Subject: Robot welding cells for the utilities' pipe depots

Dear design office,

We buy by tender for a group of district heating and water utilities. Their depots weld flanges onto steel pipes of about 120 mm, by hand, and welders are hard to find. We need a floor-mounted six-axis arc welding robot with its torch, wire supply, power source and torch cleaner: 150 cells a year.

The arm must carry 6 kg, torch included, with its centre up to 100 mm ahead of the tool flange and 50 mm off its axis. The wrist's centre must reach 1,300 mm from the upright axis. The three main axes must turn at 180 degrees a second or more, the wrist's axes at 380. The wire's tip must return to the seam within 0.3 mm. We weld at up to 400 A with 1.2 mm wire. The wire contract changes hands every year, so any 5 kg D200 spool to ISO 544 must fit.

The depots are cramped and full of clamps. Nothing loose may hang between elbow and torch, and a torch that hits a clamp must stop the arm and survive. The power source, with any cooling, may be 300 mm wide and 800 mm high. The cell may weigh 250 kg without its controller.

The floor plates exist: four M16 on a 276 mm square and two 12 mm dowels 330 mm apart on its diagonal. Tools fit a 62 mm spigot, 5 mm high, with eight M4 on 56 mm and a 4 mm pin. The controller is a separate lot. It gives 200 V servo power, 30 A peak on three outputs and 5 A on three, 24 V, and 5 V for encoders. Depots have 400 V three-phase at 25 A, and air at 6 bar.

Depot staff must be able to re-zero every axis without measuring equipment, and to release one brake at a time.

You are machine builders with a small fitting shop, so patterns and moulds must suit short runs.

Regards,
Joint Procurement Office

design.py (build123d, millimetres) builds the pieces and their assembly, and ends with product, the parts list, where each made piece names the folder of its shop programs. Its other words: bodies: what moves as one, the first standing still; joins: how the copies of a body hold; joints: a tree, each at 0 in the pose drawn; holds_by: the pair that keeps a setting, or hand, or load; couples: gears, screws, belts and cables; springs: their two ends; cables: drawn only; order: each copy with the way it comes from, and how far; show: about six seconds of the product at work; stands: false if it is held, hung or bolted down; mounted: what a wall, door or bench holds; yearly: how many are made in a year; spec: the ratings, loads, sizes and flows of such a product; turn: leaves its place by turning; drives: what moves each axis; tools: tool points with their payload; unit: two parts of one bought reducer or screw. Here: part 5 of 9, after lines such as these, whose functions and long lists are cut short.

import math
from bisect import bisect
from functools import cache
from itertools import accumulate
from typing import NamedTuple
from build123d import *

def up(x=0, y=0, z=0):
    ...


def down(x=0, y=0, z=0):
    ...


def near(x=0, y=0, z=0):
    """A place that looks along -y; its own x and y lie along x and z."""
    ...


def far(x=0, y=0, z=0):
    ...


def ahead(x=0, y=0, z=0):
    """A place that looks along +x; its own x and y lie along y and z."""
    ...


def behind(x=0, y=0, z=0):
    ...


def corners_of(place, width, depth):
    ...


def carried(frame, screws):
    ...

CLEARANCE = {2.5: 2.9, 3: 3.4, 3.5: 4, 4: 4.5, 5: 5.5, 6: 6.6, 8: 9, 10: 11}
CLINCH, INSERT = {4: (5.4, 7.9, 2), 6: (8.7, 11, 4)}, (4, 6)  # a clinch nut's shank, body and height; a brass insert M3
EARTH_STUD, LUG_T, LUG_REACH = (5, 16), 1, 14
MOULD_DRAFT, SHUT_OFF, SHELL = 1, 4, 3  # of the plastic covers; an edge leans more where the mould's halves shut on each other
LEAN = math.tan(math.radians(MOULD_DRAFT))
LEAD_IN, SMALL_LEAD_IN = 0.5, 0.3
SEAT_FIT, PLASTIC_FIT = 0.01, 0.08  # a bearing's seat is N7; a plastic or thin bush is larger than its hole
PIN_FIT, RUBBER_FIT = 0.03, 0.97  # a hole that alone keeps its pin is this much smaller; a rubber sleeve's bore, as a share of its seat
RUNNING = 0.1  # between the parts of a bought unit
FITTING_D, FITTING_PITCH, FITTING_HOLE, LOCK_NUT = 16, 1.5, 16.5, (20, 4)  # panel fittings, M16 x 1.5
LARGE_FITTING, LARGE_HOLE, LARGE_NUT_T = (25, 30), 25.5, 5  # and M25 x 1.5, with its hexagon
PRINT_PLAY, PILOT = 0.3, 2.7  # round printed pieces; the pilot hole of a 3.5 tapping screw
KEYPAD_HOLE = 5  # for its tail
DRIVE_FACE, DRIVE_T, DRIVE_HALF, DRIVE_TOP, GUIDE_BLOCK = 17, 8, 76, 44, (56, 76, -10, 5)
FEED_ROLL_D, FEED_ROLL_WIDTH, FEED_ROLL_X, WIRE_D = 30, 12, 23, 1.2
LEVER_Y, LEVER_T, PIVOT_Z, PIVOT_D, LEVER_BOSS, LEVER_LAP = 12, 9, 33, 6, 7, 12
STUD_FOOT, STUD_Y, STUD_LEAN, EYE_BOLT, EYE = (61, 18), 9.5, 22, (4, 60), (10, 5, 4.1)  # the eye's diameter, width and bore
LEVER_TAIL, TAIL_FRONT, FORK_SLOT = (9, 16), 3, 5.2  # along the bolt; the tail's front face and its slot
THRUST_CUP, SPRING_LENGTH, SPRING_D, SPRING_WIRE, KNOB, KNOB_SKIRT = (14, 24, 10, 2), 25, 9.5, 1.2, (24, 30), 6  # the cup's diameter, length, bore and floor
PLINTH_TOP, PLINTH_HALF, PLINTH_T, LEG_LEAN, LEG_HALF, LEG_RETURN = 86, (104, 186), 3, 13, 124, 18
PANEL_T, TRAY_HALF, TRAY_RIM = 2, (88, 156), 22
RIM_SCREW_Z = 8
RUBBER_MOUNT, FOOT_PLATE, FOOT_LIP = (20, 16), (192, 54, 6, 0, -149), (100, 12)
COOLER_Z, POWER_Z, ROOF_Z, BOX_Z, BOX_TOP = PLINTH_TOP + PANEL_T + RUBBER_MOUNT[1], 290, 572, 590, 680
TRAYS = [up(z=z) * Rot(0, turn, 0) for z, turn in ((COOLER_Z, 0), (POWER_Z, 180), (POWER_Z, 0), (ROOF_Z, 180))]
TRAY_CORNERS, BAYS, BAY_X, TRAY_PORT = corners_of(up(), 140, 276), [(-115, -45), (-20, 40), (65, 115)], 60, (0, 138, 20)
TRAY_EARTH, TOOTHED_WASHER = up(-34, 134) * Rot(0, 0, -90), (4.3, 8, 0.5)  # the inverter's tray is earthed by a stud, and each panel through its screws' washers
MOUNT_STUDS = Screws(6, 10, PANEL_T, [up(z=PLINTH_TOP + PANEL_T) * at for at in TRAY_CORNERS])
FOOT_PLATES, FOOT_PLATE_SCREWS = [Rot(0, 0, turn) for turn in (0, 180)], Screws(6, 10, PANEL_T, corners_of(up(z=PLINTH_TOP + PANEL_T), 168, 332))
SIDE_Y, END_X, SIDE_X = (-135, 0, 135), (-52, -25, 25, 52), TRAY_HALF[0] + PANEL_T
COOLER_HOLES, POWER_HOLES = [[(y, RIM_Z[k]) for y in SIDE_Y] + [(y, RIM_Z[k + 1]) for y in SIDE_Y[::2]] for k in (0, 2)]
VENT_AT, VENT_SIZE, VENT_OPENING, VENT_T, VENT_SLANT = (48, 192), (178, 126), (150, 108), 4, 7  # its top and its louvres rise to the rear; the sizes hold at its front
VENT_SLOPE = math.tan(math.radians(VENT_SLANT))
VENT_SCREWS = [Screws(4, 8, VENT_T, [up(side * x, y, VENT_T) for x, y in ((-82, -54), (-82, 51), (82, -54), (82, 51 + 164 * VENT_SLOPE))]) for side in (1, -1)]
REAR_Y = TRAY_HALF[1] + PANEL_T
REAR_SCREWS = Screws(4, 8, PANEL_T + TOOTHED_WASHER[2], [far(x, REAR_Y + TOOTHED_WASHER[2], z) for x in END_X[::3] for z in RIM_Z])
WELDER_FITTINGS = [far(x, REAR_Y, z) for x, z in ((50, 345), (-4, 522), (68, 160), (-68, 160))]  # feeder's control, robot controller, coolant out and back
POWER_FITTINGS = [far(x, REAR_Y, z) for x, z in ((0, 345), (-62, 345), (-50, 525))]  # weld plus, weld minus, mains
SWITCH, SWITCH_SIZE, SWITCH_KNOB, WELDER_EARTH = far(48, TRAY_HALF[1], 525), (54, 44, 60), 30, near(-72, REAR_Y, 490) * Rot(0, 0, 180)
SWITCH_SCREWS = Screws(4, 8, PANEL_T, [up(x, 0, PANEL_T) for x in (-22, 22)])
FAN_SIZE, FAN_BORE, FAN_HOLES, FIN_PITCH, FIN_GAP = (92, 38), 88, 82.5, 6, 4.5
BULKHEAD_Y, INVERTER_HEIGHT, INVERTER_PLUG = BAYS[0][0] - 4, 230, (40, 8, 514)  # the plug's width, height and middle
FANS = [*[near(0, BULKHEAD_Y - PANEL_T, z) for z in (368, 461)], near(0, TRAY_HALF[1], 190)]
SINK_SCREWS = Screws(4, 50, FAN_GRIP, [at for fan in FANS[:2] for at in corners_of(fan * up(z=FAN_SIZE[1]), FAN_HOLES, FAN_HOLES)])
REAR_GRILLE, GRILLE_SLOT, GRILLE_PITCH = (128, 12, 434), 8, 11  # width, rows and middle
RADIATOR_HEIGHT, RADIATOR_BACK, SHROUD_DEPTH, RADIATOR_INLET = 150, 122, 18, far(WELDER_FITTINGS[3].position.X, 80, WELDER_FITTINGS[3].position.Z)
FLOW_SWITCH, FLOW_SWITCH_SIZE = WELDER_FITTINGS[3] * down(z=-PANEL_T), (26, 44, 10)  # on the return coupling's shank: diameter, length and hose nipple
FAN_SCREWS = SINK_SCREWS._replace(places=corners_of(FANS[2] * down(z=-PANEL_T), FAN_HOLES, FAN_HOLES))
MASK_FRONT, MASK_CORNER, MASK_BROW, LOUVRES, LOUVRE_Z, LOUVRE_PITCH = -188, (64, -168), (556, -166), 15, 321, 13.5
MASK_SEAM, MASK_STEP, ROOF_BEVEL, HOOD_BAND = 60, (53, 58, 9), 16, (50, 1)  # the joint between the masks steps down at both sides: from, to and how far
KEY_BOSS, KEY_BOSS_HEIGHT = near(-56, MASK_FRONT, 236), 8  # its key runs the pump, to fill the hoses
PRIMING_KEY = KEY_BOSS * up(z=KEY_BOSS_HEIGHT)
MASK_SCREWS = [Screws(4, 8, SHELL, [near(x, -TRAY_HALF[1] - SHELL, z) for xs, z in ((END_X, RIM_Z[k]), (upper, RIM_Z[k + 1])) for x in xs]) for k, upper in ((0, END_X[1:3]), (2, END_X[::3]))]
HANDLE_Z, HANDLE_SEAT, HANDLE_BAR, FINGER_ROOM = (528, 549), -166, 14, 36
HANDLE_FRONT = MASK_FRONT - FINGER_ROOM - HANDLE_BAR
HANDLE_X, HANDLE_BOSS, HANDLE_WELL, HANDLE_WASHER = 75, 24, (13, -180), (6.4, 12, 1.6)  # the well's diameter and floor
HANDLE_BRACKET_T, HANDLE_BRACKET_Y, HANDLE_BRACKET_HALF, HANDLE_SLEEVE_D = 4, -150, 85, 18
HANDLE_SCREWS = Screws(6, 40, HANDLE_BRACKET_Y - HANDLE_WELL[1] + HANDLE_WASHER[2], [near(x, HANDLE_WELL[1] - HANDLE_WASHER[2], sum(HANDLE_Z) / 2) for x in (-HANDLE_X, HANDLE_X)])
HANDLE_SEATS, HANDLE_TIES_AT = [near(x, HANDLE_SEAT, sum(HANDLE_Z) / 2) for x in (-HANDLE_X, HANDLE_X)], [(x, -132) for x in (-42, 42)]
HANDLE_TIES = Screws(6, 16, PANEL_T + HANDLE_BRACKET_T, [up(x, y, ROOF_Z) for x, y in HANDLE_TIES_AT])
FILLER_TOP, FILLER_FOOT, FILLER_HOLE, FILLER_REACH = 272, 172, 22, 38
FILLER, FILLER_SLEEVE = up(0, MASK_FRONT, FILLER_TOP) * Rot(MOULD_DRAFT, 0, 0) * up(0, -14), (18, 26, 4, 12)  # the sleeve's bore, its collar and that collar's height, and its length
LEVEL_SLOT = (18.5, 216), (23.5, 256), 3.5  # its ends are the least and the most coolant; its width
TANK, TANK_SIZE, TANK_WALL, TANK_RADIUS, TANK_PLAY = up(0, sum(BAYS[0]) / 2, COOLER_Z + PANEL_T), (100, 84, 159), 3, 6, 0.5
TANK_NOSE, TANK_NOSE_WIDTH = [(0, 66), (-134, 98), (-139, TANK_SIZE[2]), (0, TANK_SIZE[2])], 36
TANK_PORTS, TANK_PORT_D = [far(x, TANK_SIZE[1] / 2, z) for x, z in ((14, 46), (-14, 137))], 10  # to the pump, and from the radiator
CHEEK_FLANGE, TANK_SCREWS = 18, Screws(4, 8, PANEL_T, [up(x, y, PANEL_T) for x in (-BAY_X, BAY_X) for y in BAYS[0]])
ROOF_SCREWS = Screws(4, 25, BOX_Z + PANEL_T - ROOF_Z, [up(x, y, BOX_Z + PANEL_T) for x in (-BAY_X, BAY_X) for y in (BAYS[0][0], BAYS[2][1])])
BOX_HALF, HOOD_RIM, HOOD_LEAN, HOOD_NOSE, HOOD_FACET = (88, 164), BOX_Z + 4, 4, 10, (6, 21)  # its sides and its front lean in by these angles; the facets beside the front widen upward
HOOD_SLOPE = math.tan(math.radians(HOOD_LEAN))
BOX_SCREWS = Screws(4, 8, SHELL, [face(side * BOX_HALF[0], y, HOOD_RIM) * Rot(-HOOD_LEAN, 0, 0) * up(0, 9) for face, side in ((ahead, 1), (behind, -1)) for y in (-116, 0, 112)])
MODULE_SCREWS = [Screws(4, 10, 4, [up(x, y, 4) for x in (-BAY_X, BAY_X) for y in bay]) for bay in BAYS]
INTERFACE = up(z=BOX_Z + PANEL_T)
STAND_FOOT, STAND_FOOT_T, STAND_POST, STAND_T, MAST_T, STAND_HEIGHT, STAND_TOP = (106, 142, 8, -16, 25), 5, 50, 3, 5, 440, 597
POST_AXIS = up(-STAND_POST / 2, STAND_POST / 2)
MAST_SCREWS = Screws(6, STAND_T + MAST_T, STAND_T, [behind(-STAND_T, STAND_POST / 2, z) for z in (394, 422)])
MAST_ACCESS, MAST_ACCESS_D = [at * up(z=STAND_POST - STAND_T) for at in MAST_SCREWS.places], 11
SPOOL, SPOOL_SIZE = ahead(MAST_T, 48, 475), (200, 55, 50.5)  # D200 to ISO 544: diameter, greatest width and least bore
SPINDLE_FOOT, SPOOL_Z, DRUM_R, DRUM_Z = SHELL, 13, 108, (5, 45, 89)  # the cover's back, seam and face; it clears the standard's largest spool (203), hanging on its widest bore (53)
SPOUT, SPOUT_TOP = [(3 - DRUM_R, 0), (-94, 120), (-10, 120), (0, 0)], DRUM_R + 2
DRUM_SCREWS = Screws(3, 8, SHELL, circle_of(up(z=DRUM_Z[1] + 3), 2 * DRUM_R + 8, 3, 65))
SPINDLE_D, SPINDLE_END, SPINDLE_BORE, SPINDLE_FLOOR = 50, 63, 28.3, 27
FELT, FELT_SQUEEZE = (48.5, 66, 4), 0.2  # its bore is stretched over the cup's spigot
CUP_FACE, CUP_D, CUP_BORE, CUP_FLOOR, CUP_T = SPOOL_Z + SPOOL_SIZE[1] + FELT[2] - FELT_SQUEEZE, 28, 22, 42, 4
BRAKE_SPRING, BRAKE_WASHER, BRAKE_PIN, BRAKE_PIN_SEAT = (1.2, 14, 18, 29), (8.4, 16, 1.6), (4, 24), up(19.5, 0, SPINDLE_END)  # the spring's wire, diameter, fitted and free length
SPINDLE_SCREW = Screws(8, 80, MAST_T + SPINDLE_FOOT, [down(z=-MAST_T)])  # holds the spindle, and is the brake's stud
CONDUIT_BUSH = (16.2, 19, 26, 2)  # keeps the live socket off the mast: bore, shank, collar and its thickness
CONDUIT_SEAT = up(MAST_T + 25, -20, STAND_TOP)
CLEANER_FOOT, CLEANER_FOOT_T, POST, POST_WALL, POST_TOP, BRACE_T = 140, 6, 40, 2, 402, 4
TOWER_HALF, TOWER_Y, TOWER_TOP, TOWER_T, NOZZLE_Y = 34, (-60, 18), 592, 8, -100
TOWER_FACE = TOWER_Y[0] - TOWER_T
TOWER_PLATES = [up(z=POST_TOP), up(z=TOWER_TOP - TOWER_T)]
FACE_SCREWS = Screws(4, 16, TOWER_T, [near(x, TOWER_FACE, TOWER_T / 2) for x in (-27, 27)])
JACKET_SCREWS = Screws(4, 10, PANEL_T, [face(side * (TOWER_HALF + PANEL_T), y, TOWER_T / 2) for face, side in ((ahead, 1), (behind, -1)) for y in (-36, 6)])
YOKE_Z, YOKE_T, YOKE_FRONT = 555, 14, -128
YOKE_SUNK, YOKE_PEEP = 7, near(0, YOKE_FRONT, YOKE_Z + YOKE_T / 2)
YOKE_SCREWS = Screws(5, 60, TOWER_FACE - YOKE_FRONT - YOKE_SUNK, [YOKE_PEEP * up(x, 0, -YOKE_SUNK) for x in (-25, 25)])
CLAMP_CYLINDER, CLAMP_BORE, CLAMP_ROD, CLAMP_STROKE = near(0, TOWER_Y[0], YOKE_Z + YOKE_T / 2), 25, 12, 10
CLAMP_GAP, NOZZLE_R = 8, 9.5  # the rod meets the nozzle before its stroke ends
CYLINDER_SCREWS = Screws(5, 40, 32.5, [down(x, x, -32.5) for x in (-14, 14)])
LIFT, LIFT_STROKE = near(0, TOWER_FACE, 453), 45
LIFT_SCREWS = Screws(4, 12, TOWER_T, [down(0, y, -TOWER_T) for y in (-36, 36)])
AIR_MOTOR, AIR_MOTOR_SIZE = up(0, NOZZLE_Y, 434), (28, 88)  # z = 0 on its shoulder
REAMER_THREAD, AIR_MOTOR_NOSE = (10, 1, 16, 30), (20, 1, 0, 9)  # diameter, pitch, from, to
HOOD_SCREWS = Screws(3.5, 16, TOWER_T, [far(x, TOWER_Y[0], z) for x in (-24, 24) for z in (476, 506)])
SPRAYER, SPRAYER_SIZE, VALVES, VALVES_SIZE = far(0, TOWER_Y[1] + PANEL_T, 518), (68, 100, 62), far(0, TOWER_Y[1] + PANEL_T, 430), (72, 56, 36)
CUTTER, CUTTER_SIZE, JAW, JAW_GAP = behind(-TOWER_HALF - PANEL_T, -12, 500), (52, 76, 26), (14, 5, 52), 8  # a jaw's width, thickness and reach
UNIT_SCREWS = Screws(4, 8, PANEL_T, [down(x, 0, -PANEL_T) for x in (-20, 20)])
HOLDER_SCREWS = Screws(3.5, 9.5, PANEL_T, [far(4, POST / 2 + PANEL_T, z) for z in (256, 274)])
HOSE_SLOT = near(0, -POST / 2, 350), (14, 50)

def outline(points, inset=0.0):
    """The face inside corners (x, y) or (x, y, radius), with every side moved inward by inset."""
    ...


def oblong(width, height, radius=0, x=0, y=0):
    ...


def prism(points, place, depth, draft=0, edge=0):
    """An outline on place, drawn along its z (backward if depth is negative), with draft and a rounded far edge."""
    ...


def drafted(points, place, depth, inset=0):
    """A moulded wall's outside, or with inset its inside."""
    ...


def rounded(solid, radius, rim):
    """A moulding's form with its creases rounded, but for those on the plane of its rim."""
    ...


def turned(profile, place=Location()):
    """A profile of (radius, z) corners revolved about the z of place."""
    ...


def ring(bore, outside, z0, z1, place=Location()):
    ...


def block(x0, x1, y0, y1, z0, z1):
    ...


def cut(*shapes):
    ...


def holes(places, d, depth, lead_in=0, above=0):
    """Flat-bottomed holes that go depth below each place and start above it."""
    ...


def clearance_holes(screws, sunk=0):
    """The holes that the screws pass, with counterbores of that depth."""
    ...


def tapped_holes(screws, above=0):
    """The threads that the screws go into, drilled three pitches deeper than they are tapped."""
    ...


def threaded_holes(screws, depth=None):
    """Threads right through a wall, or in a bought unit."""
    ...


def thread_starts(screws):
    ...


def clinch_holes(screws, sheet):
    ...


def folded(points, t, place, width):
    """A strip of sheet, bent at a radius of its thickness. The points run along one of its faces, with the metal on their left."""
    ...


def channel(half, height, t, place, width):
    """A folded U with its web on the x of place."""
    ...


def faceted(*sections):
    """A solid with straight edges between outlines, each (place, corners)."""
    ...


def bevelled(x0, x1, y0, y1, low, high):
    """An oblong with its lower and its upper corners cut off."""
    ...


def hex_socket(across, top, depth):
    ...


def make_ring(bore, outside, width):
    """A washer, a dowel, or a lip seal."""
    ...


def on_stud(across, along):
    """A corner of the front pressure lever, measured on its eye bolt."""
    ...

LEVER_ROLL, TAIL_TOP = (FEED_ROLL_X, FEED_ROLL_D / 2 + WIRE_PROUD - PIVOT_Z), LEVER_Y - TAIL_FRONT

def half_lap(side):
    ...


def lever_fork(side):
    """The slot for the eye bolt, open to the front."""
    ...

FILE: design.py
def make_pressure_lever(side):
    """side: -1 the rear one, 1 the front one. They share one pivot, on which they overlap by half their thickness."""
    (x, y), (low, high), boss = LEVER_ROLL, LEVER_TAIL, LEVER_BOSS
    tail = [(*on_stud(-9, high), 1), (*on_stud(8, high), 1), (*on_stud(8, low), 1), (*on_stud(-9, low), 1)]
    arm = [(-boss, -boss, 6), (-boss, boss + 2, 7), (*on_stud(-11, high), 6), *tail[1:3], (*on_stud(-22, low), 6), (x + 6, y - 7, 6), (x - 8, y - 7, 6), (8, -boss, 4)]
    with BuildPart() as lever:
        add(prism([(side * x, y, r) for x, y, r in arm], up(z=-LEVER_T / 2), LEVER_T))
        add(prism([(side * x, y, r) for x, y, r in tail], up(), TAIL_TOP))
        cut(half_lap(side), lever_fork(side))
        holes([up(z=LEVER_T)], PIVOT_D + 0.05, 2 * LEVER_T)
        holes([up(side * x, y, LEVER_T / 2)], 6, LEVER_T)
    return lever.part


def make_eye_bolt():
    with BuildPart() as bolt:
        add([ring(0, EYE[0], -EYE[1] / 2, EYE[1] / 2, ahead()), ring(0, EYE_BOLT[0], 0, EYE_BOLT[1])])
        holes([ahead(EYE[1])], EYE[2], 2 * EYE[1])
    return bolt.part


def thrust_cup_profile():
    d, length, bore, floor = THRUST_CUP
    hole = CLEARANCE[EYE_BOLT[0]] / 2
    return [(hole, 0), (d / 2 - 0.5, 0), (d / 2, 0.5), (d / 2, length - 0.5), (d / 2 - 0.5, length), (bore / 2, length), (bore / 2, floor), (hole, floor)]


def make_pivot_screw():
    with BuildPart() as screw:
        add([ring(0, 5, -DRIVE_T, 0), ring(0, PIVOT_D, 0, 10), ring(0, 10, 10, 14.5)])
        hex_socket(3, 14.5, 2.5)
    return screw.part


def make_roll_stud():
    with BuildPart() as stud:
        add([ring(0, 6, -8, 0), ring(0, 14, 0, 1.4), ring(0, 10, 0, 12), ring(0, 23, 11, 13.5)])
        hex_socket(4, 13.5, 3)
    return stud.part


def make_pressure_roll():
    start = LEVER_Y - LEVER_T / 2 - FEED_ROLL_WIDTH / 2
    with BuildPart() as roll:
        add(ring(10 + RUNNING, FEED_ROLL_D, start, start + FEED_ROLL_WIDTH))
        cut(ring(0, 24, 11 - RUNNING, 20))
    return roll.part


def make_pressure_spring():
    return make_ring(SPRING_D - 2 * SPRING_WIRE, SPRING_D, SPRING_LENGTH)


def make_knob():
    """Its skirt goes over the thrust cup."""
    d, length = KNOB
    with BuildPart() as knob:
        add(turned([(0, 0), (d / 2 - 0.5, 0, 1), (d / 2, length, 2), (0, length)]))
        with PolarLocations(d / 2 + 1.4, 10):
            cut(ring(0, 4, 16, length))
        holes([down()], THRUST_CUP[0] + 0.5, KNOB_SKIRT)
        holes([down()], EYE_BOLT[0], length - 4)
    return knob.part


# ================================================================ Power source
def make_plinth():
    (half_x, half_y), t, lean = PLINTH_HALF, PLINTH_T, math.radians(LEG_LEAN)
    length = (PLINTH_TOP - t * math.sin(lean)) / math.cos(lean)
    half_leg = [(half_x - 2 * t, -7), (LEG_HALF, 6 - length), (LEG_HALF - 1, -length), (LEG_HALF - 22, -length), (LEG_HALF - 24, 6 - length)]
    knee, leg = (half_y + 12 * math.sin(lean), PLINTH_TOP - 12 * math.cos(lean)), near(0, -half_y, PLINTH_TOP) * Rot(-LEG_LEAN, 0, 0)
    flare, hem = math.degrees(math.atan2(LEG_HALF - half_leg[0][0], length - 13)), math.dist(*half_leg[:2]) - 1
    turned_back = folded([(2 * t, -LEG_RETURN), (2 * t, 0), (-2, 0)], t, leg * up(*half_leg[0]) * Rot(0, 0, flare) * near(y=-hem / 2), hem)  # the leg's edge
    with BuildPart() as plinth:
        add(folded([knee, (half_y, PLINTH_TOP), (-half_y, PLINTH_TOP), (-knee[0], knee[1])], t, ahead(), 2 * half_x - 4 * t))
        add(channel(half_x, 20, t, near(z=PLINTH_TOP) * Rot(0, 0, 180), 2 * (half_y - LEG_RETURN)))
        with PolarLocations(0, 2):
            add([prism([*half_leg, *[(-x, y) for x, y in half_leg[::-1]]], leg, -t), turned_back, turned_back.mirror(Plane.YZ)])
        clinch_holes(MOUNT_STUDS, t)
        clinch_holes(FOOT_PLATE_SCREWS, t)
    return plinth.part


def make_foot_plate():
    """Two of the cooler's feet stand on it."""
    front = FOOT_PLATE[4] - FOOT_PLATE[1] / 2
    with BuildPart() as plate:
        add(prism(oblong(*FOOT_PLATE), up(z=PLINTH_TOP), PANEL_T))
        add(folded([(front - 2 * PANEL_T, PLINTH_TOP + FOOT_LIP[1]), (front - 2 * PANEL_T, PLINTH_TOP), (front + 2, PLINTH_TOP)], PANEL_T, ahead(), FOOT_LIP[0]))
        clearance_holes(MOUNT_STUDS)
        clearance_holes(FOOT_PLATE_SCREWS)
    return plate.part


TRAY_HOLES = [*[face(side * TRAY_HALF[0], y, RIM_SCREW_Z) for face, side in ((ahead, 1), (behind, -1)) for y in SIDE_Y],
                *[face(x, side * TRAY_HALF[1], RIM_SCREW_Z) for face, side in ((far, 1), (near, -1)) for x in END_X], *[down(x, y) for x in (-BAY_X, BAY_X) for bay in BAYS for y in bay]]


def make_tray():
    """Floor and roof of both the cooler and the power source."""
    with BuildPart() as tray:
        add(channel(TRAY_HALF[0], TRAY_RIM, PANEL_T, near(), 2 * TRAY_HALF[1] - 4 * PANEL_T - 2))
        add(channel(TRAY_HALF[1], TRAY_RIM, PANEL_T, ahead(), 2 * TRAY_HALF[0] - 4 * PANEL_T - 2))
        holes(TRAY_HOLES, CLINCH[4][0], PANEL_T)
        holes([at * down() for at in TRAY_CORNERS], CLEARANCE[6], PANEL_T)
        holes([down(*TRAY_PORT[:2])], TRAY_PORT[2], PANEL_T)
        holes([TRAY_EARTH * down()], EARTH_STUD[0], PANEL_T)
        holes([down(x, y) for x, y in HANDLE_TIES_AT], CLEARANCE[HANDLE_TIES.d], PANEL_T)
    return tray.part


def make_power_panel():
    with BuildPart() as panel:
        add(prism([(-TRAY_HALF[1], POWER_Z + 1, 2), (REAR_Y, POWER_Z + 1, 2), (REAR_Y, ROOF_Z, 2), (-TRAY_HALF[1], ROOF_Z, 2)], up(), PANEL_T))
        holes([up(y, z, PANEL_T) for y, z in POWER_HOLES], CLEARANCE[4], PANEL_T)
    return panel.part


def vent_outline(width, height, radius):
    return [(x, y + (x + VENT_SIZE[0] / 2) * VENT_SLOPE * (y > 0), radius) for x, y in oblong(width, height)]


def make_cooler_panel():
    with BuildPart() as panel:
        add(prism([(-TRAY_HALF[1], COOLER_Z, 2), (REAR_Y, COOLER_Z, 2), (REAR_Y, POWER_Z - 1, 2), (-TRAY_HALF[1], POWER_Z - 1, 2)], up(), PANEL_T))
        holes([up(y, z, PANEL_T) for y, z in COOLER_HOLES], CLEARANCE[4], PANEL_T)
        cut(prism(vent_outline(*VENT_OPENING, 6), up(*VENT_AT), PANEL_T))
        clinch_holes(carried(up(*VENT_AT, PANEL_T), VENT_SCREWS[0]), PANEL_T)
    return panel.part


def make_vent():
    length = VENT_OPENING[0] - 4
    with BuildPart() as vent:
        add(prism(vent_outline(*VENT_SIZE, 9), up(), VENT_T, 2, 1.5))
        with Locations(*[up(0, 60.5 - 11 * k) * Rot(0, 0, VENT_SLANT) for k in range(10)]):
            cut(prism(oblong(length, 4.5, 1.5), up(), VENT_T, -20))
        cut(prism(oblong(length / 2, 4.5, 1.5, length / 4), up(0, -49.5) * Rot(0, 0, VENT_SLANT), VENT_T, -20))
        clearance_holes(VENT_SCREWS[0])
    return vent.part


def make_far_vent():
    vent = make_vent()
    with BuildPart() as far_vent:
        add(vent)
        mirror(about=Plane.YZ, mode=Mode.REPLACE)
    return far_vent.part


def make_rear_panel():
    width, rows, middle = REAR_GRILLE
    with BuildPart() as panel:
        add(prism(oblong(2 * TRAY_HALF[0] - 1, ROOF_Z - COOLER_Z, 2, 0, (ROOF_Z + COOLER_Z) / 2), near(y=REAR_Y), PANEL_T))
        clearance_holes(REAR_SCREWS)
        holes(FAN_SCREWS.places, CLEARANCE[FAN_SCREWS.d], PANEL_T)
        clearance_holes(carried(SWITCH, SWITCH_SCREWS))
        holes(WELDER_FITTINGS, FITTING_HOLE, PANEL_T)
        holes(POWER_FITTINGS, LARGE_HOLE, PANEL_T)
        holes([SWITCH * up(z=PANEL_T)], SWITCH_KNOB + 1, PANEL_T)
        holes([WELDER_EARTH * down()], EARTH_STUD[0], PANEL_T)
        cut(*[prism(oblong(2 * round(math.sqrt(FAN_BORE ** 2 / 4 - y ** 2)), GRILLE_SLOT, 3, 0, y), FANS[2], -PANEL_T) for y in range(-3 * GRILLE_PITCH, 3 * GRILLE_PITCH + 1, GRILLE_PITCH)])
        with Locations(near(0, REAR_Y, middle)), GridLocations(width / 2 + 2, GRILLE_PITCH, 2, rows):
            cut(prism(oblong(width / 2 - 2, GRILLE_SLOT, 3), up(), PANEL_T))
    return panel.part


def mask_skin(half, inset=0):
    """half: the corners of its right edge, from below."""
    (x, y), z0, z1 = MASK_CORNER, min(z for _, z in half), half[-1][1]
    plan = [(-SIDE_X - 2, -150), (-SIDE_X - 2, y + 1.5), (-x, MASK_FRONT, 8), (x, MASK_FRONT, 8), (SIDE_X + 2, y + 1.5), (SIDE_X + 2, -150)]
    return drafted([(side * x, z, 4) for side in (1, -1) for x, z in half[::side]], near(y=-TRAY_HALF[1]), 40, inset) & Solid.extrude(Pos(0, 0, z0 - 1) * outline(plan, inset), (0, 0, z1 - z0 + 2))


MASK_JOINT = [(MASK_STEP[0], POWER_Z), (MASK_STEP[1], POWER_Z - MASK_STEP[2]), (SIDE_X, POWER_Z - MASK_STEP[2])]
POWER_EDGE = [*MASK_JOINT, (SIDE_X, BOX_Z - ROOF_BEVEL), (SIDE_X - ROOF_BEVEL, BOX_Z)]
COOLER_EDGE = [(SIDE_X, COOLER_Z), *[(x, z - 0.5) for x, z in MASK_JOINT[::-1]]]


def room_behind(form):
    """The room behind a moulded wall, with round corners; form gives the shape at an inset."""
    return form(1.5 * SHELL).solid().offset_3d([], SHELL / 2, kind=Kind.ARC)


def mask_seams(z0, z1):
    """The grooves beside a mask's flat front."""
    return [prism(oblong(1.2, z1 - z0, 0, side * MASK_SEAM, (z0 + z1) / 2), near(y=MASK_FRONT), -0.7, 15) for side in (-1, 1)]


def screw_wells(screws, inset):
    """The wells that the mask's screws stand in."""
    return [turned([(0, -inset), (4 + 0.8 * inset, -inset), (4.6 + 0.8 * inset, 34), (0, 34)], at) for at in screws.places]


BROW = near(0, MASK_FRONT, MASK_BROW[0]) * Rot(-math.degrees(math.atan2(MASK_BROW[1] - MASK_FRONT, BOX_Z - MASK_BROW[0])), 0, 0)  # the slope that carries the control panel
CONTROL_PANEL, CONTROL_OUTLINE = BROW * up(0, 20, -1), [(-25, -8.5, 2), (25, -8.5, 2), (31, 8.5, 2), (-31, 8.5, 2)]


@cache
def power_skin(inset):
    return mask_skin(POWER_EDGE, inset) - prism(oblong(300, 120), BROW * up(z=-inset), 60)


def power_mask_form(inset):
    """The mask's outside, or the room behind it."""
    with BuildPart() as form:
        add(room_behind(power_skin) if inset else power_skin(0))
        cut(*screw_wells(MASK_SCREWS[1], inset))
        cut(*[prism(oblong(52 + 2 * inset, HANDLE_BOSS + 1 + 2 * inset, 4 + inset, side * 88, sum(HANDLE_Z) / 2), near(y=HANDLE_SEAT + inset), 30, -MOULD_DRAFT) for side in (-1, 1)])
    return form.part


def make_power_mask():
    with BuildPart() as mask:
        add(power_mask_form(0))
        cut(power_mask_form(SHELL))
        for k in range(LOUVRES):
            at = near(0, MASK_FRONT, LOUVRE_Z + k * LOUVRE_PITCH)
            cut(*[prism(oblong(27, 8, 0, x), at, -SHELL, 2) for x in (-30, 0, 30)], prism([(-58, 7), (-58, 2), (-46, -4.4), (46, -4.4), (58, 2), (58, 7), (46, 4.4), (-46, 4.4)], at, -1, 5))
        cut(*[block(side * 77 - 8, side * 77 + 8, -200, -150, z, z + 2) - mask_skin(POWER_EDGE, 0.8) for side in (-1, 1) for z in range(492, 516, 6)])
        cut(prism([(-32, 7), (32, 7), (42, 33), (-42, 33)], BROW, -1, 40), *mask_seams(POWER_Z + 3, HANDLE_Z[0] - 4))  # the control panel's field
        cut(prism([(-42, 36), (42, 36), (48, 46), (-48, 46)], BROW, -1, 40), *[prism(oblong(1.2, 50, 0, side * MASK_SEAM, 20), BROW, -0.7, 15) for side in (-1, 1)])  # the step above it, and the seams up the brow
        clearance_holes(MASK_SCREWS[1])
        holes(HANDLE_SEATS, HANDLE_SLEEVE_D + 1, SHELL)
        holes([CONTROL_PANEL], KEYPAD_HOLE, SHELL)
    return mask.part


def make_handle():
    half = [(86, HANDLE_SEAT), (86, -204, 12), (56, HANDLE_FRONT, 16)]
    gap = [(64, HANDLE_SEAT), (64, -206, 8), (48, HANDLE_FRONT + HANDLE_BAR, 8)]
    mirrored = lambda corners: [(-x, *rest) for x, *rest in corners[::-1]]
    with BuildPart() as handle:
        add(prism([*half, *mirrored(half), *mirrored(gap)[::-1], *gap[::-1]], up(z=HANDLE_Z[0]), HANDLE_Z[1] - HANDLE_Z[0]))
        chamfer([e for e in handle.edges().filter_by(Plane.XY) if e.center().Y < HANDLE_SEAT - 1], 2)
        add([ring(0, HANDLE_BOSS, 0, 10, seat) for seat in HANDLE_SEATS])
        clearance_holes(HANDLE_SCREWS)
        holes([seat * up(z=HANDLE_SEAT - HANDLE_WELL[1]) for seat in HANDLE_SEATS], HANDLE_WELL[0], 0, above=HANDLE_WELL[1] - HANDLE_FRONT)
    return handle.part


def make_handle_bracket():
    top = ROOF_Z - PANEL_T
    with BuildPart() as bracket:
        add(folded([(-122, top), (HANDLE_BRACKET_Y, top), (HANDLE_BRACKET_Y, HANDLE_Z[0] - 2)], HANDLE_BRACKET_T, ahead(), 2 * HANDLE_BRACKET_HALF))
        cut(*[prism(oblong(12, 30, 2, side * HANDLE_BRACKET_HALF, ROOF_Z - 8), near(y=-100), 60) for side in (-1, 1)])  # clears the tray's rim
        clearance_holes(HANDLE_TIES)
        clinch_holes(HANDLE_SCREWS, HANDLE_BRACKET_T)
    return bracket.part


def make_control_panel():
    with BuildPart() as panel:
        add(prism(CONTROL_OUTLINE, up(), 1))
        add([ring(0, 12, 0, 1.6), *[ring(0, 3, 0, 1.3, up(x)) for x in (-21, -13)]])  # power key and lamps
        with Locations(up(18, 0, 1)), GridLocations(0, 2.5, 1, 5):
            cut(block(-6, 6, -0.5, 0.5, -0.3, 0))
    return panel.part


def filler_neck(inset):
    face = [(-19, FILLER_FOOT, 4), (19, FILLER_FOOT, 4), (32, FILLER_TOP, 4), (-32, FILLER_TOP, 4)]
    front = MASK_FRONT - FILLER_REACH
    with BuildPart() as neck:
        add(drafted(face, near(y=MASK_FRONT), FILLER_REACH + 2, inset))
        extrude(ahead(-40) * outline([(-170, FILLER_FOOT - 10), (MASK_FRONT - 2, FILLER_FOOT - 10), (front + 8, FILLER_FOOT + 18), (front, FILLER_TOP + 10), (-170, FILLER_TOP + 10)], inset), 80, mode=Mode.INTERSECT)
        extrude(up(z=FILLER_FOOT - 10) * outline([(-44, -170), (-44, front + 26), (-18, front), (18, front), (44, front + 26), (44, -170)], inset), 130, mode=Mode.INTERSECT)
        extrude(neck.faces().sort_by(Axis.Y)[-1], SHELL + 1, taper=-MOULD_DRAFT)
    return neck.part


@cache
def cooler_mask_form(inset):
    with BuildPart() as form:
        add([room_behind(shape) if inset else shape(0) for shape in (lambda depth: mask_skin(COOLER_EDGE, depth), filler_neck)])
        root = [edge for edge in form.edges() if abs(edge.center().Y - MASK_FRONT - inset) < 0.1 and abs(edge.center().X) < 34 and FILLER_FOOT - 1 < edge.center().Z < FILLER_TOP + 1]
        fillet(root, SHELL / 2 + inset)
        add(turned([(0, -SHELL - 1), (9 - inset, -SHELL - 1), (8 - inset, KEY_BOSS_HEIGHT - inset, 1), (0, KEY_BOSS_HEIGHT - inset)], KEY_BOSS))
        cut(*screw_wells(MASK_SCREWS[0], inset))
    return form.part


def make_cooler_mask():
    (x0, z0), (x1, z1), width = LEVEL_SLOT
    slant = math.degrees(math.atan2(x1 - x0, z1 - z0))
    with BuildPart() as mask:
        add(cooler_mask_form(0))
        cut(cooler_mask_form(SHELL), prism([(-30, 128, 6), (30, 128, 6), (40, 160, 3), (-40, 160, 3)], near(y=MASK_FRONT), -1, 5))
        cut(*mask_seams(COOLER_Z + 3, 218), *mask_seams(262, POWER_Z - MASK_STEP[2] - 3.5), prism([(46, 228, 2), (60, 222, 2), (60, 258, 2), (46, 252, 2)], near(y=MASK_FRONT), -1, 5))
        cut(prism([(-60, 222, 2), (-42, 225, 5), (-42, 252, 5), (-60, 258, 2)], near(y=MASK_FRONT), -1, 5) - ring(0, 18, -2, 1, KEY_BOSS))
        cut(*[prism(oblong(width, math.hypot(x1 - x0, z1 - z0) + width, 1.2), near(side * (x0 + x1) / 2, MASK_FRONT - 20, (z0 + z1) / 2) * Rot(0, 0, -side * slant), 20, -MOULD_DRAFT) for side in (-1, 1)])
        holes([FILLER], FILLER_HOLE, SHELL + 1)
        holes([PRIMING_KEY], KEYPAD_HOLE, SHELL)
        clearance_holes(MASK_SCREWS[0])
    return mask.part


def make_filler_cap():
    """It stands on the sleeve's collar, and on two lugs at its front."""
    bore, _, collar, _ = FILLER_SLEEVE
    with BuildPart() as cap:
        add([ring(0, bore / RUBBER_FIT, -4, collar), prism(bevelled(-27, 27, -22, 12, 9, 3), up(z=collar), 10, 0, 2)])
        add([prism(oblong(5, 4, 1, x, -20), up(), collar) for x in (-6.5, 6.5)])
        holes([up(z=collar + 10)], 1, 20)  # lets the tank breathe
    return cap.part


def make_filler_sleeve():
    """Leads from the mask's top into the tank, and is tight in both."""
    bore, collar, high, length = FILLER_SLEEVE
    with BuildPart() as sleeve:
        add([ring(bore, collar, 0, high), ring(bore, FILLER_HOLE / RUBBER_FIT, -length, 0)])
    return sleeve.part


@cache
def tank_form():
    width, depth, height = TANK_SIZE
    with BuildPart() as form:
        add([prism(oblong(width, depth), up(), height), prism(TANK_NOSE, ahead(-TANK_NOSE_WIDTH / 2), TANK_NOSE_WIDTH)])
        fillet(form.edges(), TANK_RADIUS)
    return form.part


@cache
def tank_shell():
    """As it leaves the mould."""
    with BuildPart() as room:
        add(tank_form())
        offset(amount=-TANK_WALL)
    return tank_form() - room.part


def make_coolant_tank():
    """Translucent; it holds 1.2 litres at the level slots' top."""
    with BuildPart() as tank:
        add(tank_shell())
        holes([TANK.inverse() * FILLER], FILLER_HOLE, FILLER_SLEEVE[3] + 3)
        holes(TANK_PORTS, TANK_PORT_D, TANK_WALL + 1)
    return tank.part


def make_tank_cheek():
    """Two of them shut the tank in."""
    side, end, top = TANK_SIZE[0] / 2 + TANK_PLAY, TANK_SIZE[1] / 2 + TANK_PLAY, TANK_SIZE[2] + TANK_PLAY
    with BuildPart() as cheek:
        add(folded([(side - CHEEK_FLANGE, top), (side, top), (side, 0), (BAY_X + 8, 0)], PANEL_T, near(), 2 * (end - PANEL_T - 0.5)))
        add(folded([(side - CHEEK_FLANGE, end), (side, end), (side, -end), (side - CHEEK_FLANGE, -end)], PANEL_T, up(z=top / 2), top - 8 * PANEL_T))
        clearance_holes(carried(up(0, -TANK.position.Y), TANK_SCREWS))
    return cheek.part


def make_tank_nipple():
    with BuildPart() as nipple:
        add([ring(6, TANK_PORT_D / RUBBER_FIT, -TANK_WALL - 2, 0), ring(6, 14, 0, 2), ring(6, 8, 2, 10)])
    return nipple.part


def make_flow_switch():
    """It screws onto the return coupling in place of a lock nut; its plug lies on -y."""
    d, length, nipple = FLOW_SWITCH_SIZE
    with BuildPart() as switch:
        add([prism([polar(24 / math.sqrt(3), 60 * k) for k in range(6)], up(), 10), ring(0, d, 10, length), ring(0, 8, length, length + nipple), ring(0, 10, 0, d / 2 + 6, near(z=30))])
        holes([down()], FITTING_D, 10)
        holes([down()], 10, 22)
        holes([down()], 5, length + nipple)
    return switch.part


def make_roof():
    with BuildPart() as roof:
        add(folded([(SIDE_X, ROOF_Z + 1.5), (SIDE_X - ROOF_BEVEL, BOX_Z), (ROOF_BEVEL - SIDE_X, BOX_Z), (-SIDE_X, ROOF_Z + 1.5)], PANEL_T, near(y=1), TRAY_HALF[1] + REAR_Y))
        clearance_holes(ROOF_SCREWS)
        holes([INTERFACE * at for at in MODULE_SCREWS[1].places], 10, 10)  # for the clinch nuts above
        holes([up(*TRAY_PORT[:2], BOX_Z)], TRAY_PORT[2], PANEL_T)
    return roof.part


def make_box_floor():
    half, rim = BOX_HALF[0] - SHELL / math.cos(math.radians(HOOD_LEAN)) + (HOOD_RIM - BOX_Z) * HOOD_SLOPE, 21
    with BuildPart() as floor:
        add(folded([(rim * HOOD_SLOPE - half, BOX_Z + rim), (-half, BOX_Z), (half, BOX_Z), (half - rim * HOOD_SLOPE, BOX_Z + rim)], PANEL_T, near(y=-3), 254))
        clearance_holes(ROOF_SCREWS)
        clinch_holes(carried(INTERFACE, MODULE_SCREWS[1]), PANEL_T)
        clinch_holes(BOX_SCREWS, PANEL_T)
    return floor.part


def hood_form(inset):
    """The interface hood's outside, or the room under it."""
    (band, rise), wall, nose = HOOD_BAND, inset / math.cos(math.radians(HOOD_LEAN)), math.tan(math.radians(HOOD_NOSE))
    top = BOX_TOP - rise - inset

    def plan(z, facet):
        x, front, rear = BOX_HALF[0] - wall - (z - HOOD_RIM) * HOOD_SLOPE, wall - BOX_HALF[1] + (z - HOOD_RIM) * nose, BOX_HALF[1] - wall - (z - HOOD_RIM) * LEAN
        return up(z=z), [(facet - x, front), (x - facet, front), (x, front + facet / 3), (x, rear), (-x, rear), (-x, front + facet / 3)]

    with BuildPart() as form:
        add(faceted(plan(HOOD_RIM, HOOD_FACET[0]), plan(top, HOOD_FACET[1])))
        fillet([edge for edge in form.edges() if edge.center().Z > HOOD_RIM + 1], SHELL / 2 if inset else 2)
        if not inset:
            front, rear = (plan(top, 0)[1][k][1] for k in (0, 3))
            add(faceted(*[(up(z=top + z), oblong(2 * (band - 4 * z), rear - front - 8 - 2 * z, 0, 0, (front + rear) / 2)) for z in (-0.5, rise)]))
            lip = near(0, -BOX_HALF[1], HOOD_RIM) * Rot(-HOOD_NOSE, 0, 0) * up(z=-0.8)
            add(prism([(-76, -6), (76, -6), (56, 16), (-56, 16)], lip, 2, 45) & block(-80, 80, -200, 0, HOOD_RIM, top))
    return form.part


def hood_notch():
    return prism([(-50, HOOD_RIM), (50, HOOD_RIM), (46, HOOD_RIM + 3), (-46, HOOD_RIM + 3)], near(y=6 - BOX_HALF[1]), 9)


def make_interface_hood():
    with BuildPart() as hood:
        add(hood_form(0))
        cut(hood_form(SHELL), hood_notch())
        clearance_holes(BOX_SCREWS)
    return hood.part


def module_foot(bay):
    y0, y1 = BAYS[bay]
    return prism(oblong(2 * BAY_X + 14, y1 - y0 + 14, 4, 0, (y0 + y1) / 2), up(), MODULE_SCREWS[bay].grip)


def make_transformer():
    """A ferrite E core round its winding, with the primary's terminals on top and the output diodes at its side."""
    middle = sum(BAYS[1]) / 2
    with BuildPart() as transformer:
        add([module_foot(1), block(-44, 44, middle - 16, middle + 16, 0, 122)])
        cut(*[block(x - 10, x + 10, middle - 16, middle + 16, 20, 106) for x in (-22, 22)])
        add(prism(oblong(60, 68, 14, 0, middle), up(z=27), 72))
        add([prism(oblong(63, 72, 8, 0, middle), up(z=z), 3) for z in (24, 99)])  # the bobbin's cheeks
        add([block(-34, 34, middle - 12, middle + 12, 122, 130), block(-50, -44, middle - 14, middle + 14, 34, 72)])
        clearance_holes(MODULE_SCREWS[1])
    return transformer.part


def make_choke():
    """Nine turns of copper bar on a ferrite rod, between two cheeks."""
    axis, pitch = ahead(0, sum(BAYS[2]) / 2, 55), 8
    turns = [corner for k in range(-4, 5) for corner in ((22, pitch * (k - 0.5)), (25, pitch * k - 3), (25, pitch * k + 3))]
    with BuildPart() as choke:
        add([module_foot(2), ring(0, 26, -48, 48, axis), turned([(0, -4.5 * pitch), *turns, (22, 4.5 * pitch), (0, 4.5 * pitch)], axis)])
        add([block(x - 2, x + 2, BAYS[2][0] + 7, BAYS[2][1] - 7, 0, 73) for x in (-41, 41)])
        clearance_holes(MODULE_SCREWS[2])
    return choke.part


def make_robot_interface():
    """A vented case with two rows of terminals."""
    with BuildPart() as interface:
        add(make_module(1, 40))
        add([block(-40, 40, y - 5, y + 5, 40, 50) for y in (-12, 32)])
        holes([up(x, y, 50) for x in range(-35, 36, 10) for y in (-12, 32)], 4, 3)
        cut(*[block(x - 1, x + 1, -1, 21, 39, 40) for x in range(-36, 37, 8)])
    return interface.part


def make_module(bay, height, round_body=False):
    """A bought unit on its foot plate."""
    y0, y1 = BAYS[bay]
    with BuildPart() as module:
        add(module_foot(bay))
        if round_body:
            add([ring(0, y1 - y0, -48, 48, ahead(0, (y0 + y1) / 2, height - (y1 - y0) / 2)), block(-30, 30, y0 + 12, y1 - 12, 0, height - (y1 - y0) / 2)])
        else:
            add(prism(oblong(100, y1 - y0 + 8, 5, 0, (y0 + y1) / 2), up(), height, 0, 3))
        clearance_holes(MODULE_SCREWS[bay])
    return module.part


def fin_gaps(count, place, height, depth):
    with Locations(place), GridLocations(FIN_PITCH, 0, count, 1):
        cut(prism(oblong(FIN_GAP, height), up(), depth))


def make_inverter():
    """The fans are screwed to its heat sink."""
    floor, (width, height, middle) = (TRAYS[2] * up(z=PANEL_T)).inverse(), INVERTER_PLUG
    low, high = (fan.position.Z for fan in FANS[:2])
    with BuildPart() as inverter:
        add([make_module(0, INVERTER_HEIGHT), prism(oblong(width, height, 1), floor * near(0, BULKHEAD_Y, middle), 8)])
        fin_gaps(12, floor * far(0, BULKHEAD_Y, (low + high) / 2), high - low + FAN_SIZE[0], 80)
        holes([floor * fan for fan in FANS[:2]], FAN_BORE, PANEL_T + 10)
        threaded_holes(carried(floor, SINK_SCREWS))
    return inverter.part


def make_bulkhead():
    """Its corners clear the trays' rims."""
    (width, height, middle), rim, wall = INVERTER_PLUG, TRAY_HALF[0] - PANEL_T - 0.5, TRAY_HALF[0] - 0.5
    half = [(rim, POWER_Z + PANEL_T + 4.5, 2), (rim, POWER_Z + TRAY_RIM + 1), (wall, POWER_Z + TRAY_RIM + 1), (wall, ROOF_Z - TRAY_RIM - 1), (rim, ROOF_Z - TRAY_RIM - 1), (rim, ROOF_Z - PANEL_T - 2.5, 2)]
    with BuildPart() as bulkhead:
        add(prism([*half, *[(-x, *rest) for x, *rest in half[::-1]]], near(y=BULKHEAD_Y), PANEL_T))
        cut(prism(oblong(width + 1, height + 1, 1), near(0, BULKHEAD_Y, middle), PANEL_T))
        holes(FANS[:2], FAN_BORE, PANEL_T)
        clearance_holes(SINK_SCREWS)
    return bulkhead.part


def make_radiator():
    """Its shroud closes round the fan."""
    floor, side, front = (TRAYS[0] * up(z=PANEL_T)).inverse(), FAN_SIZE[0] + 2, BAYS[2][0] - 4
    back = floor * near(0, RADIATOR_BACK, FANS[2].position.Z)
    with BuildPart() as radiator:
        add([make_module(2, RADIATOR_HEIGHT), prism(oblong(side + 6, side + 6, 7), back, SHROUD_DEPTH), prism(oblong(32, 20, 4, 6), floor * RADIATOR_INLET, -10)])
        cut(prism(oblong(side, side, 5), back, SHROUD_DEPTH))
        fin_gaps(15, back, side, RADIATOR_BACK - front)
    return radiator.part


def make_mains_switch():
    with BuildPart() as switch:
        add([prism(oblong(*SWITCH_SIZE[:2], 3), up(), -SWITCH_SIZE[2]), ring(0, SWITCH_KNOB, 0, 8), prism(oblong(8, SWITCH_KNOB - 2, 3), up(), 20)])
        threaded_holes(SWITCH_SCREWS)
    return switch.part

def make_fan():
    side, depth = FAN_SIZE
    with BuildPart() as fan:
        add(prism(oblong(side, side, 5), up(), depth))
        cut(ring(40, FAN_BORE, 0, depth))
        with PolarLocations(0, 7):
            add(prism([(-8, 5), (-6, 5), (8, depth - 5), (6, depth - 5)], ahead(17), 27.5))  # blades
        holes(corners_of(up(z=depth), FAN_HOLES, FAN_HOLES), CLEARANCE[FAN_SCREWS.d], depth)
    return fan.part


# ================================================================ Spool stand
def make_stand_foot():
    width, depth, _, x, y = STAND_FOOT
    with BuildPart() as foot:
        add(prism(oblong(*STAND_FOOT), up(), STAND_FOOT_T))
        holes(corners_of(up(x, y, STAND_FOOT_T), width - 24, depth - 24), CLEARANCE[6], STAND_FOOT_T)
        holes([POST_AXIS * up(z=STAND_FOOT_T)], 12, STAND_FOOT_T)  # drains the post
    return foot.part


def make_stand_post():
    with BuildPart() as post:
        add(prism(oblong(STAND_POST, STAND_POST, 2 * STAND_T), POST_AXIS * up(z=STAND_FOOT_T), STAND_HEIGHT - STAND_FOOT_T))
        cut(prism(oblong(STAND_POST - 2 * STAND_T, STAND_POST - 2 * STAND_T, STAND_T), POST_AXIS, STAND_HEIGHT))
        clearance_holes(MAST_SCREWS)
        holes(MAST_ACCESS, MAST_ACCESS_D, STAND_T)
    return post.part


def make_post_cap():
    bore = STAND_POST - 2 * STAND_T + PLASTIC_FIT
    with BuildPart() as cap:
        add([prism(oblong(STAND_POST - 0.6, STAND_POST - 0.6, 2 * STAND_T), up(), 3, 0, 1), prism(oblong(bore, bore, STAND_T), up(), -9)])
        cut(prism(oblong(bore - 4, bore - 4, 2), up(), -9))
    return cap.part


def make_stand_mast():
    with BuildPart() as mast:
        add(folded([(46, STAND_TOP), (0, STAND_TOP), (0, 380)], MAST_T, near(y=25), 140))
        cut(*[prism([(y, 370), (y, 570), (25 + (y - 25) * 0.45, 520, 20), (25 + (y - 25) * 0.45, 370)], ahead(-1), MAST_T + 2) for y in (-46, 96)])
        holes([CONDUIT_SEAT], CONDUIT_BUSH[1] + 0.3, MAST_T)
        cut(prism(oblong(10, 78, 4.5, 0, 62), CONDUIT_SEAT, -MAST_T))
        threaded_holes(MAST_SCREWS, MAST_T)
        holes([SPOOL], CLEARANCE[8], MAST_T)
    return mast.part


def make_conduit_bush():
    bore, shank, collar, thick = CONDUIT_BUSH
    with BuildPart() as bush:
        add([ring(bore, collar, 0, thick), ring(bore, shank, 0.2 - MAST_T, 0)])
    return bush.part


def drum_form(face, inset):
    """Half of the spool's cover from the seam to its face, with half of the wire's spout; with inset, the room in it."""
    seam = DRUM_Z[1]
    way = math.copysign(1, face - seam)
    end, radius = face - way * inset, DRUM_R - inset
    dish = [(0, end)] if way > 0 else [(40 - inset / 3, end, 2 + inset), (34 - inset / 3, inset, 5 - inset), (0, inset)]
    spout = rounded(drafted(SPOUT, up(z=seam), (28 - inset) * way, inset), 1.5 * SHELL - inset, Plane.XY.offset(seam))
    with BuildPart() as form:
        add([turned([(0, seam), (radius, seam), (radius - abs(end - seam) * LEAN, end, 7 - inset), *dish]), spout])
        if not inset:
            add([ring(0, 2 * DRUM_R + 3, seam, seam + 2.5 * way), drafted(SPOUT, up(z=seam), 2.5 * way, -1.5)])
            cut(prism([(-130, SPOUT_TOP), (20, SPOUT_TOP), (20, 130), (-130, 130)], up(z=seam), 30 * way, -SHUT_OFF) & block(-110, -6, 60, 130, 0, 100))
    return form.part


def make_spool_cover():
    with BuildPart() as cover:
        add(drum_form(DRUM_Z[0], 0))
        add([turned([(0, -SHELL), (4.3, -SHELL), (4, -SHELL - 9), (0, -SHELL - 9)], at) for at in DRUM_SCREWS.places])
        cut(drum_form(DRUM_Z[0], SHELL))
        holes([down()], CLEARANCE[8], SPINDLE_FOOT)
        holes(DRUM_SCREWS.places, INSERT[0], SHELL + 9)
    return cover.part


def make_spool_lid():
    with BuildPart() as lid:
        add(drum_form(DRUM_Z[2], 0))
        add([ring(0, 10, -SHELL, 0, at) for at in DRUM_SCREWS.places])
        add([turned([(r - 1.5, DRUM_Z[2]), (r + 1.5, DRUM_Z[2]), (r + 0.5, DRUM_Z[2] + 1.2), (r - 0.5, DRUM_Z[2] + 1.2)]) for r in range(34, 95, 12)])
        cut(drum_form(DRUM_Z[2], SHELL))
        clearance_holes(DRUM_SCREWS)
    return lid.part


SPINDLE = [(0, SPINDLE_FOOT), (29, SPINDLE_FOOT), (29, SPOOL_Z), (SPINDLE_D / 2, SPOOL_Z), (SPINDLE_D / 2, SPINDLE_END - 1), (SPINDLE_D / 2 - 1, SPINDLE_END),
           (SPINDLE_BORE / 2 + LEAD_IN, SPINDLE_END), (SPINDLE_BORE / 2, SPINDLE_END - LEAD_IN), (SPINDLE_BORE / 2, SPINDLE_FLOOR), (0, SPINDLE_FLOOR)]
CUP_STEP, CUP_TOP, SPRING_SEAT = SPOOL_Z + SPOOL_SIZE[1] + 1, CUP_FACE + CUP_T, (BRAKE_SPRING[1] + 0.5, 3)
BRAKE_CUP = [(CLEARANCE[8] / 2, CUP_FLOOR - 3), (CUP_D / 2 - LEAD_IN, CUP_FLOOR - 3), (CUP_D / 2, CUP_FLOOR - 3 + LEAD_IN), (CUP_D / 2, CUP_STEP), (SPINDLE_D / 2, CUP_STEP), (SPINDLE_D / 2, CUP_FACE), (FELT[1] / 2, CUP_FACE),
             (FELT[1] / 2, CUP_TOP), (CUP_BORE / 2, CUP_TOP), (CUP_BORE / 2, CUP_FLOOR + SPRING_SEAT[1]), (SPRING_SEAT[0] / 2, CUP_FLOOR + SPRING_SEAT[1]), (SPRING_SEAT[0] / 2, CUP_FLOOR), (CLEARANCE[8] / 2, CUP_FLOOR)]
BRAKE_PIN_HOLE, CUP_PIN_HOLE = (BRAKE_PIN[0] - 0.1, BRAKE_PIN[1] / 2), BRAKE_PIN_SEAT * up(z=CUP_TOP - SPINDLE_END)


def make_spindle():
    """For a D200 spool."""
    with BuildPart() as spindle:
        add(turned(SPINDLE))
        threaded_holes(SPINDLE_SCREW, SPINDLE_FLOOR - SPINDLE_FOOT)
        holes([BRAKE_PIN_SEAT], *BRAKE_PIN_HOLE)
    return spindle.part


def make_brake_cup():
    with BuildPart() as cup:
        add(turned(BRAKE_CUP))
        holes([CUP_PIN_HOLE], CLEARANCE[BRAKE_PIN[0]], CUP_TOP - CUP_STEP)
    return cup.part


def make_brake_spring():
    wire, outside, fitted, _ = BRAKE_SPRING
    with BuildPart() as spring:
        add(ring(outside - 2 * wire, outside, 0, fitted))
    return spring.part


def make_spool():
    d, width, bore = SPOOL_SIZE
    with BuildPart() as spool:
        add(ring(bore, d, 0, width))
        cut(ring(d - 20, d + 1, 4, width - 4))
    return spool.part


# ================================================================ Torch cleaner
def make_cleaner_foot():
    with BuildPart() as foot:
        add(prism(oblong(CLEANER_FOOT, CLEANER_FOOT, 8), up(), CLEANER_FOOT_T))
        holes([Rot(0, 0, 90 * k) * up(CLEANER_FOOT / 2 - 11, CLEANER_FOOT / 2 - 26, CLEANER_FOOT_T) for k in range(4)], CLEARANCE[6], CLEANER_FOOT_T)
        holes([up(z=CLEANER_FOOT_T)], 12, CLEANER_FOOT_T)  # drains the post
    return foot.part


def make_cleaner_post():
    with BuildPart() as post:
        add(prism(oblong(POST, POST, 2 * POST_WALL), up(z=CLEANER_FOOT_T), POST_TOP - CLEANER_FOOT_T))
        cut(prism(oblong(POST - 2 * POST_WALL, POST - 2 * POST_WALL, POST_WALL), up(), POST_TOP), hose_slot())
        holes(thread_starts(HOLDER_SCREWS), PILOT, POST_WALL)
    return post.part


def hose_slot():
    return prism(oblong(*HOSE_SLOT[1], 6), HOSE_SLOT[0], -POST_WALL - 1)


def make_slot_grommet():
    (width, height), radius = HOSE_SLOT[1], 6
    with BuildPart() as grommet:
        for more, z0, z1 in ((2, 0, 1.5), (0, -POST_WALL, 0), (0.8, -POST_WALL - 1.5, -POST_WALL)):
            add(prism(oblong(width + 2 * more, height + 2 * more, radius + more), up(z=z0), z1 - z0))
        cut(prism(oblong(width - 2.4, height - 2.4, radius - 1.2), up(z=2), -7))
    return grommet.part


def make_brace():
    corner = (POST / 2 - 2 * POST_WALL) * math.sqrt(2) + 2 * POST_WALL
    with BuildPart() as brace:
        add(prism([(corner, 105), (72, CLEANER_FOOT_T), (88, CLEANER_FOOT_T), (corner, 170)], near(y=BRACE_T / 2), BRACE_T))
    return brace.part


def make_head_plate():
    """Floor and lid of the cleaner's head."""
    with BuildPart() as plate:
        add(prism([(-TOWER_HALF, TOWER_Y[0]), (TOWER_HALF, TOWER_Y[0]), (TOWER_HALF, TOWER_Y[1], 3), (-TOWER_HALF, TOWER_Y[1], 3)], up(), TOWER_T))
        tapped_holes(FACE_SCREWS)
        tapped_holes(JACKET_SCREWS)
        holes([up(z=TOWER_T)], 18, TOWER_T)
    return plate.part


def make_face_plate():
    with BuildPart() as plate:
        add(prism(oblong(2 * TOWER_HALF, TOWER_TOP - POST_TOP, 0, 0, (TOWER_TOP + POST_TOP) / 2), near(y=TOWER_Y[0]), TOWER_T))
        for screws in (*[carried(at, FACE_SCREWS) for at in TOWER_PLATES], HOOD_SCREWS, carried(LIFT, LIFT_SCREWS)):
            clearance_holes(screws)
        threaded_holes(carried(CLAMP_CYLINDER, CYLINDER_SCREWS), TOWER_T)
        threaded_holes(YOKE_SCREWS, TOWER_T)
        holes([CLAMP_CYLINDER * up(z=TOWER_T)], CLAMP_ROD + 1, TOWER_T)
    return plate.part


def make_jacket():
    half, back = TOWER_HALF + PANEL_T, TOWER_Y[1] + PANEL_T
    with BuildPart() as jacket:
        add(folded([(half, TOWER_FACE), (half, back), (-half, back)], PANEL_T, up(z=(TOWER_TOP + POST_TOP) / 2), TOWER_TOP - POST_TOP))
        for screws in (*[carried(at, JACKET_SCREWS) for at in TOWER_PLATES], carried(SPRAYER, UNIT_SCREWS), carried(VALVES, UNIT_SCREWS)):
            clearance_holes(screws)
        holes([VALVES], 18, PANEL_T)
    return jacket.part


def make_side_cover():
    with BuildPart() as cover:
        add(block(-TOWER_HALF - PANEL_T, -TOWER_HALF, TOWER_FACE, TOWER_Y[1] - 0.3, POST_TOP, TOWER_TOP))
        for at in TOWER_PLATES:
            clearance_holes(carried(at, JACKET_SCREWS))
        clearance_holes(carried(CUTTER, UNIT_SCREWS))
    return cover.part


def make_clamp_yoke():
    """The clamp cylinder pushes the nozzle into its vee."""
    tip = NOZZLE_Y - NOZZLE_R * math.sqrt(2)
    with BuildPart() as yoke:
        add(prism([(-32, TOWER_FACE), (-32, YOKE_FRONT, 2), (32, YOKE_FRONT, 2), (32, TOWER_FACE), (18, TOWER_FACE), (18, tip + 18, 5), (0, tip, 5), (-18, tip + 18, 5), (-18, TOWER_FACE)], up(z=YOKE_Z), YOKE_T))
        clearance_holes(YOKE_SCREWS, YOKE_SUNK)
        holes([YOKE_PEEP], 4.5, 20)
    return yoke.part


def make_clamp_cylinder():
    with BuildPart() as cylinder:
        add(prism(oblong(40, 40, 4), up(), -CYLINDER_SCREWS.grip))
        cut(ring(0, CLAMP_ROD + RUNNING, -5, 0), ring(0, CLAMP_BORE + RUNNING, -16 - CLAMP_STROKE, -5))
        clearance_holes(CYLINDER_SCREWS)
    return cylinder.part


def make_clamp_rod():
    with BuildPart() as rod:
        add([ring(0, CLAMP_BORE, -16 - CLAMP_STROKE, -5 - CLAMP_STROKE), ring(0, CLAMP_ROD, -6 - CLAMP_STROKE, TOWER_Y[0] - NOZZLE_Y - NOZZLE_R - CLAMP_GAP)])
    return rod.part


def lift_tongue(play, y0, y1):
    return prism([(-4 - play, 10.2), (-7 - play, 5 - play), (7 + play, 5 - play), (4 + play, 10.2)], near(y=y1), y1 - y0)


def make_lift_body():
    with BuildPart() as body:
        add(block(-14, 14, -46, 46, 0, 10))
        cut(lift_tongue(RUNNING, -40, LIFT_STROKE - 10))
        threaded_holes(LIFT_SCREWS, 4.8)
    return body.part


def make_lift_carriage():
    reach, shoulder = TOWER_FACE - NOZZLE_Y, AIR_MOTOR.position.Z - LIFT.position.Z
    with BuildPart() as carriage:
        add([lift_tongue(0, -40, -10), block(-14, 14, -40, -10, 10.2, 16), prism([(-14, 11), (14, 11), (15, reach + 15, 14), (-15, reach + 15, 14)], near(y=-10), -10 - shoulder)])
        holes([far(0, -10, reach)], 20, 20)
    return carriage.part


def carriage_thread():
    d, pitch, *ends = AIR_MOTOR_NOSE
    start, end = (list((LIFT.inverse() * AIR_MOTOR * up(z=z)).position) for z in ends)
    return {"male": False, "d": d, "pitch": pitch, "from": start, "to": end}


def make_air_motor():
    d, length = AIR_MOTOR_SIZE
    with BuildPart() as motor:
        add([turned([(0, -length), (d / 2, -length, 3), (d / 2, 0), (0, 0)]), ring(0, 20, 0, 12)])
        cut(ring(0, 10 + RUNNING, -20, 12), ring(0, 18 + RUNNING, -60, -20 + RUNNING))
    return motor.part


def make_air_spindle():
    with BuildPart() as spindle:
        add([ring(0, 18, -59.9, -20), ring(0, 10, -20, REAMER_THREAD[3])])
    return spindle.part


def make_reamer():
    with BuildPart() as reamer:
        add([ring(0, 16, REAMER_THREAD[2], 46), ring(8.8, 11, 46, 86)])
        cut(ring(0, 10, 0, REAMER_THREAD[3]), block(-3, 3, -8, 8, 56, 90))
    return reamer.part
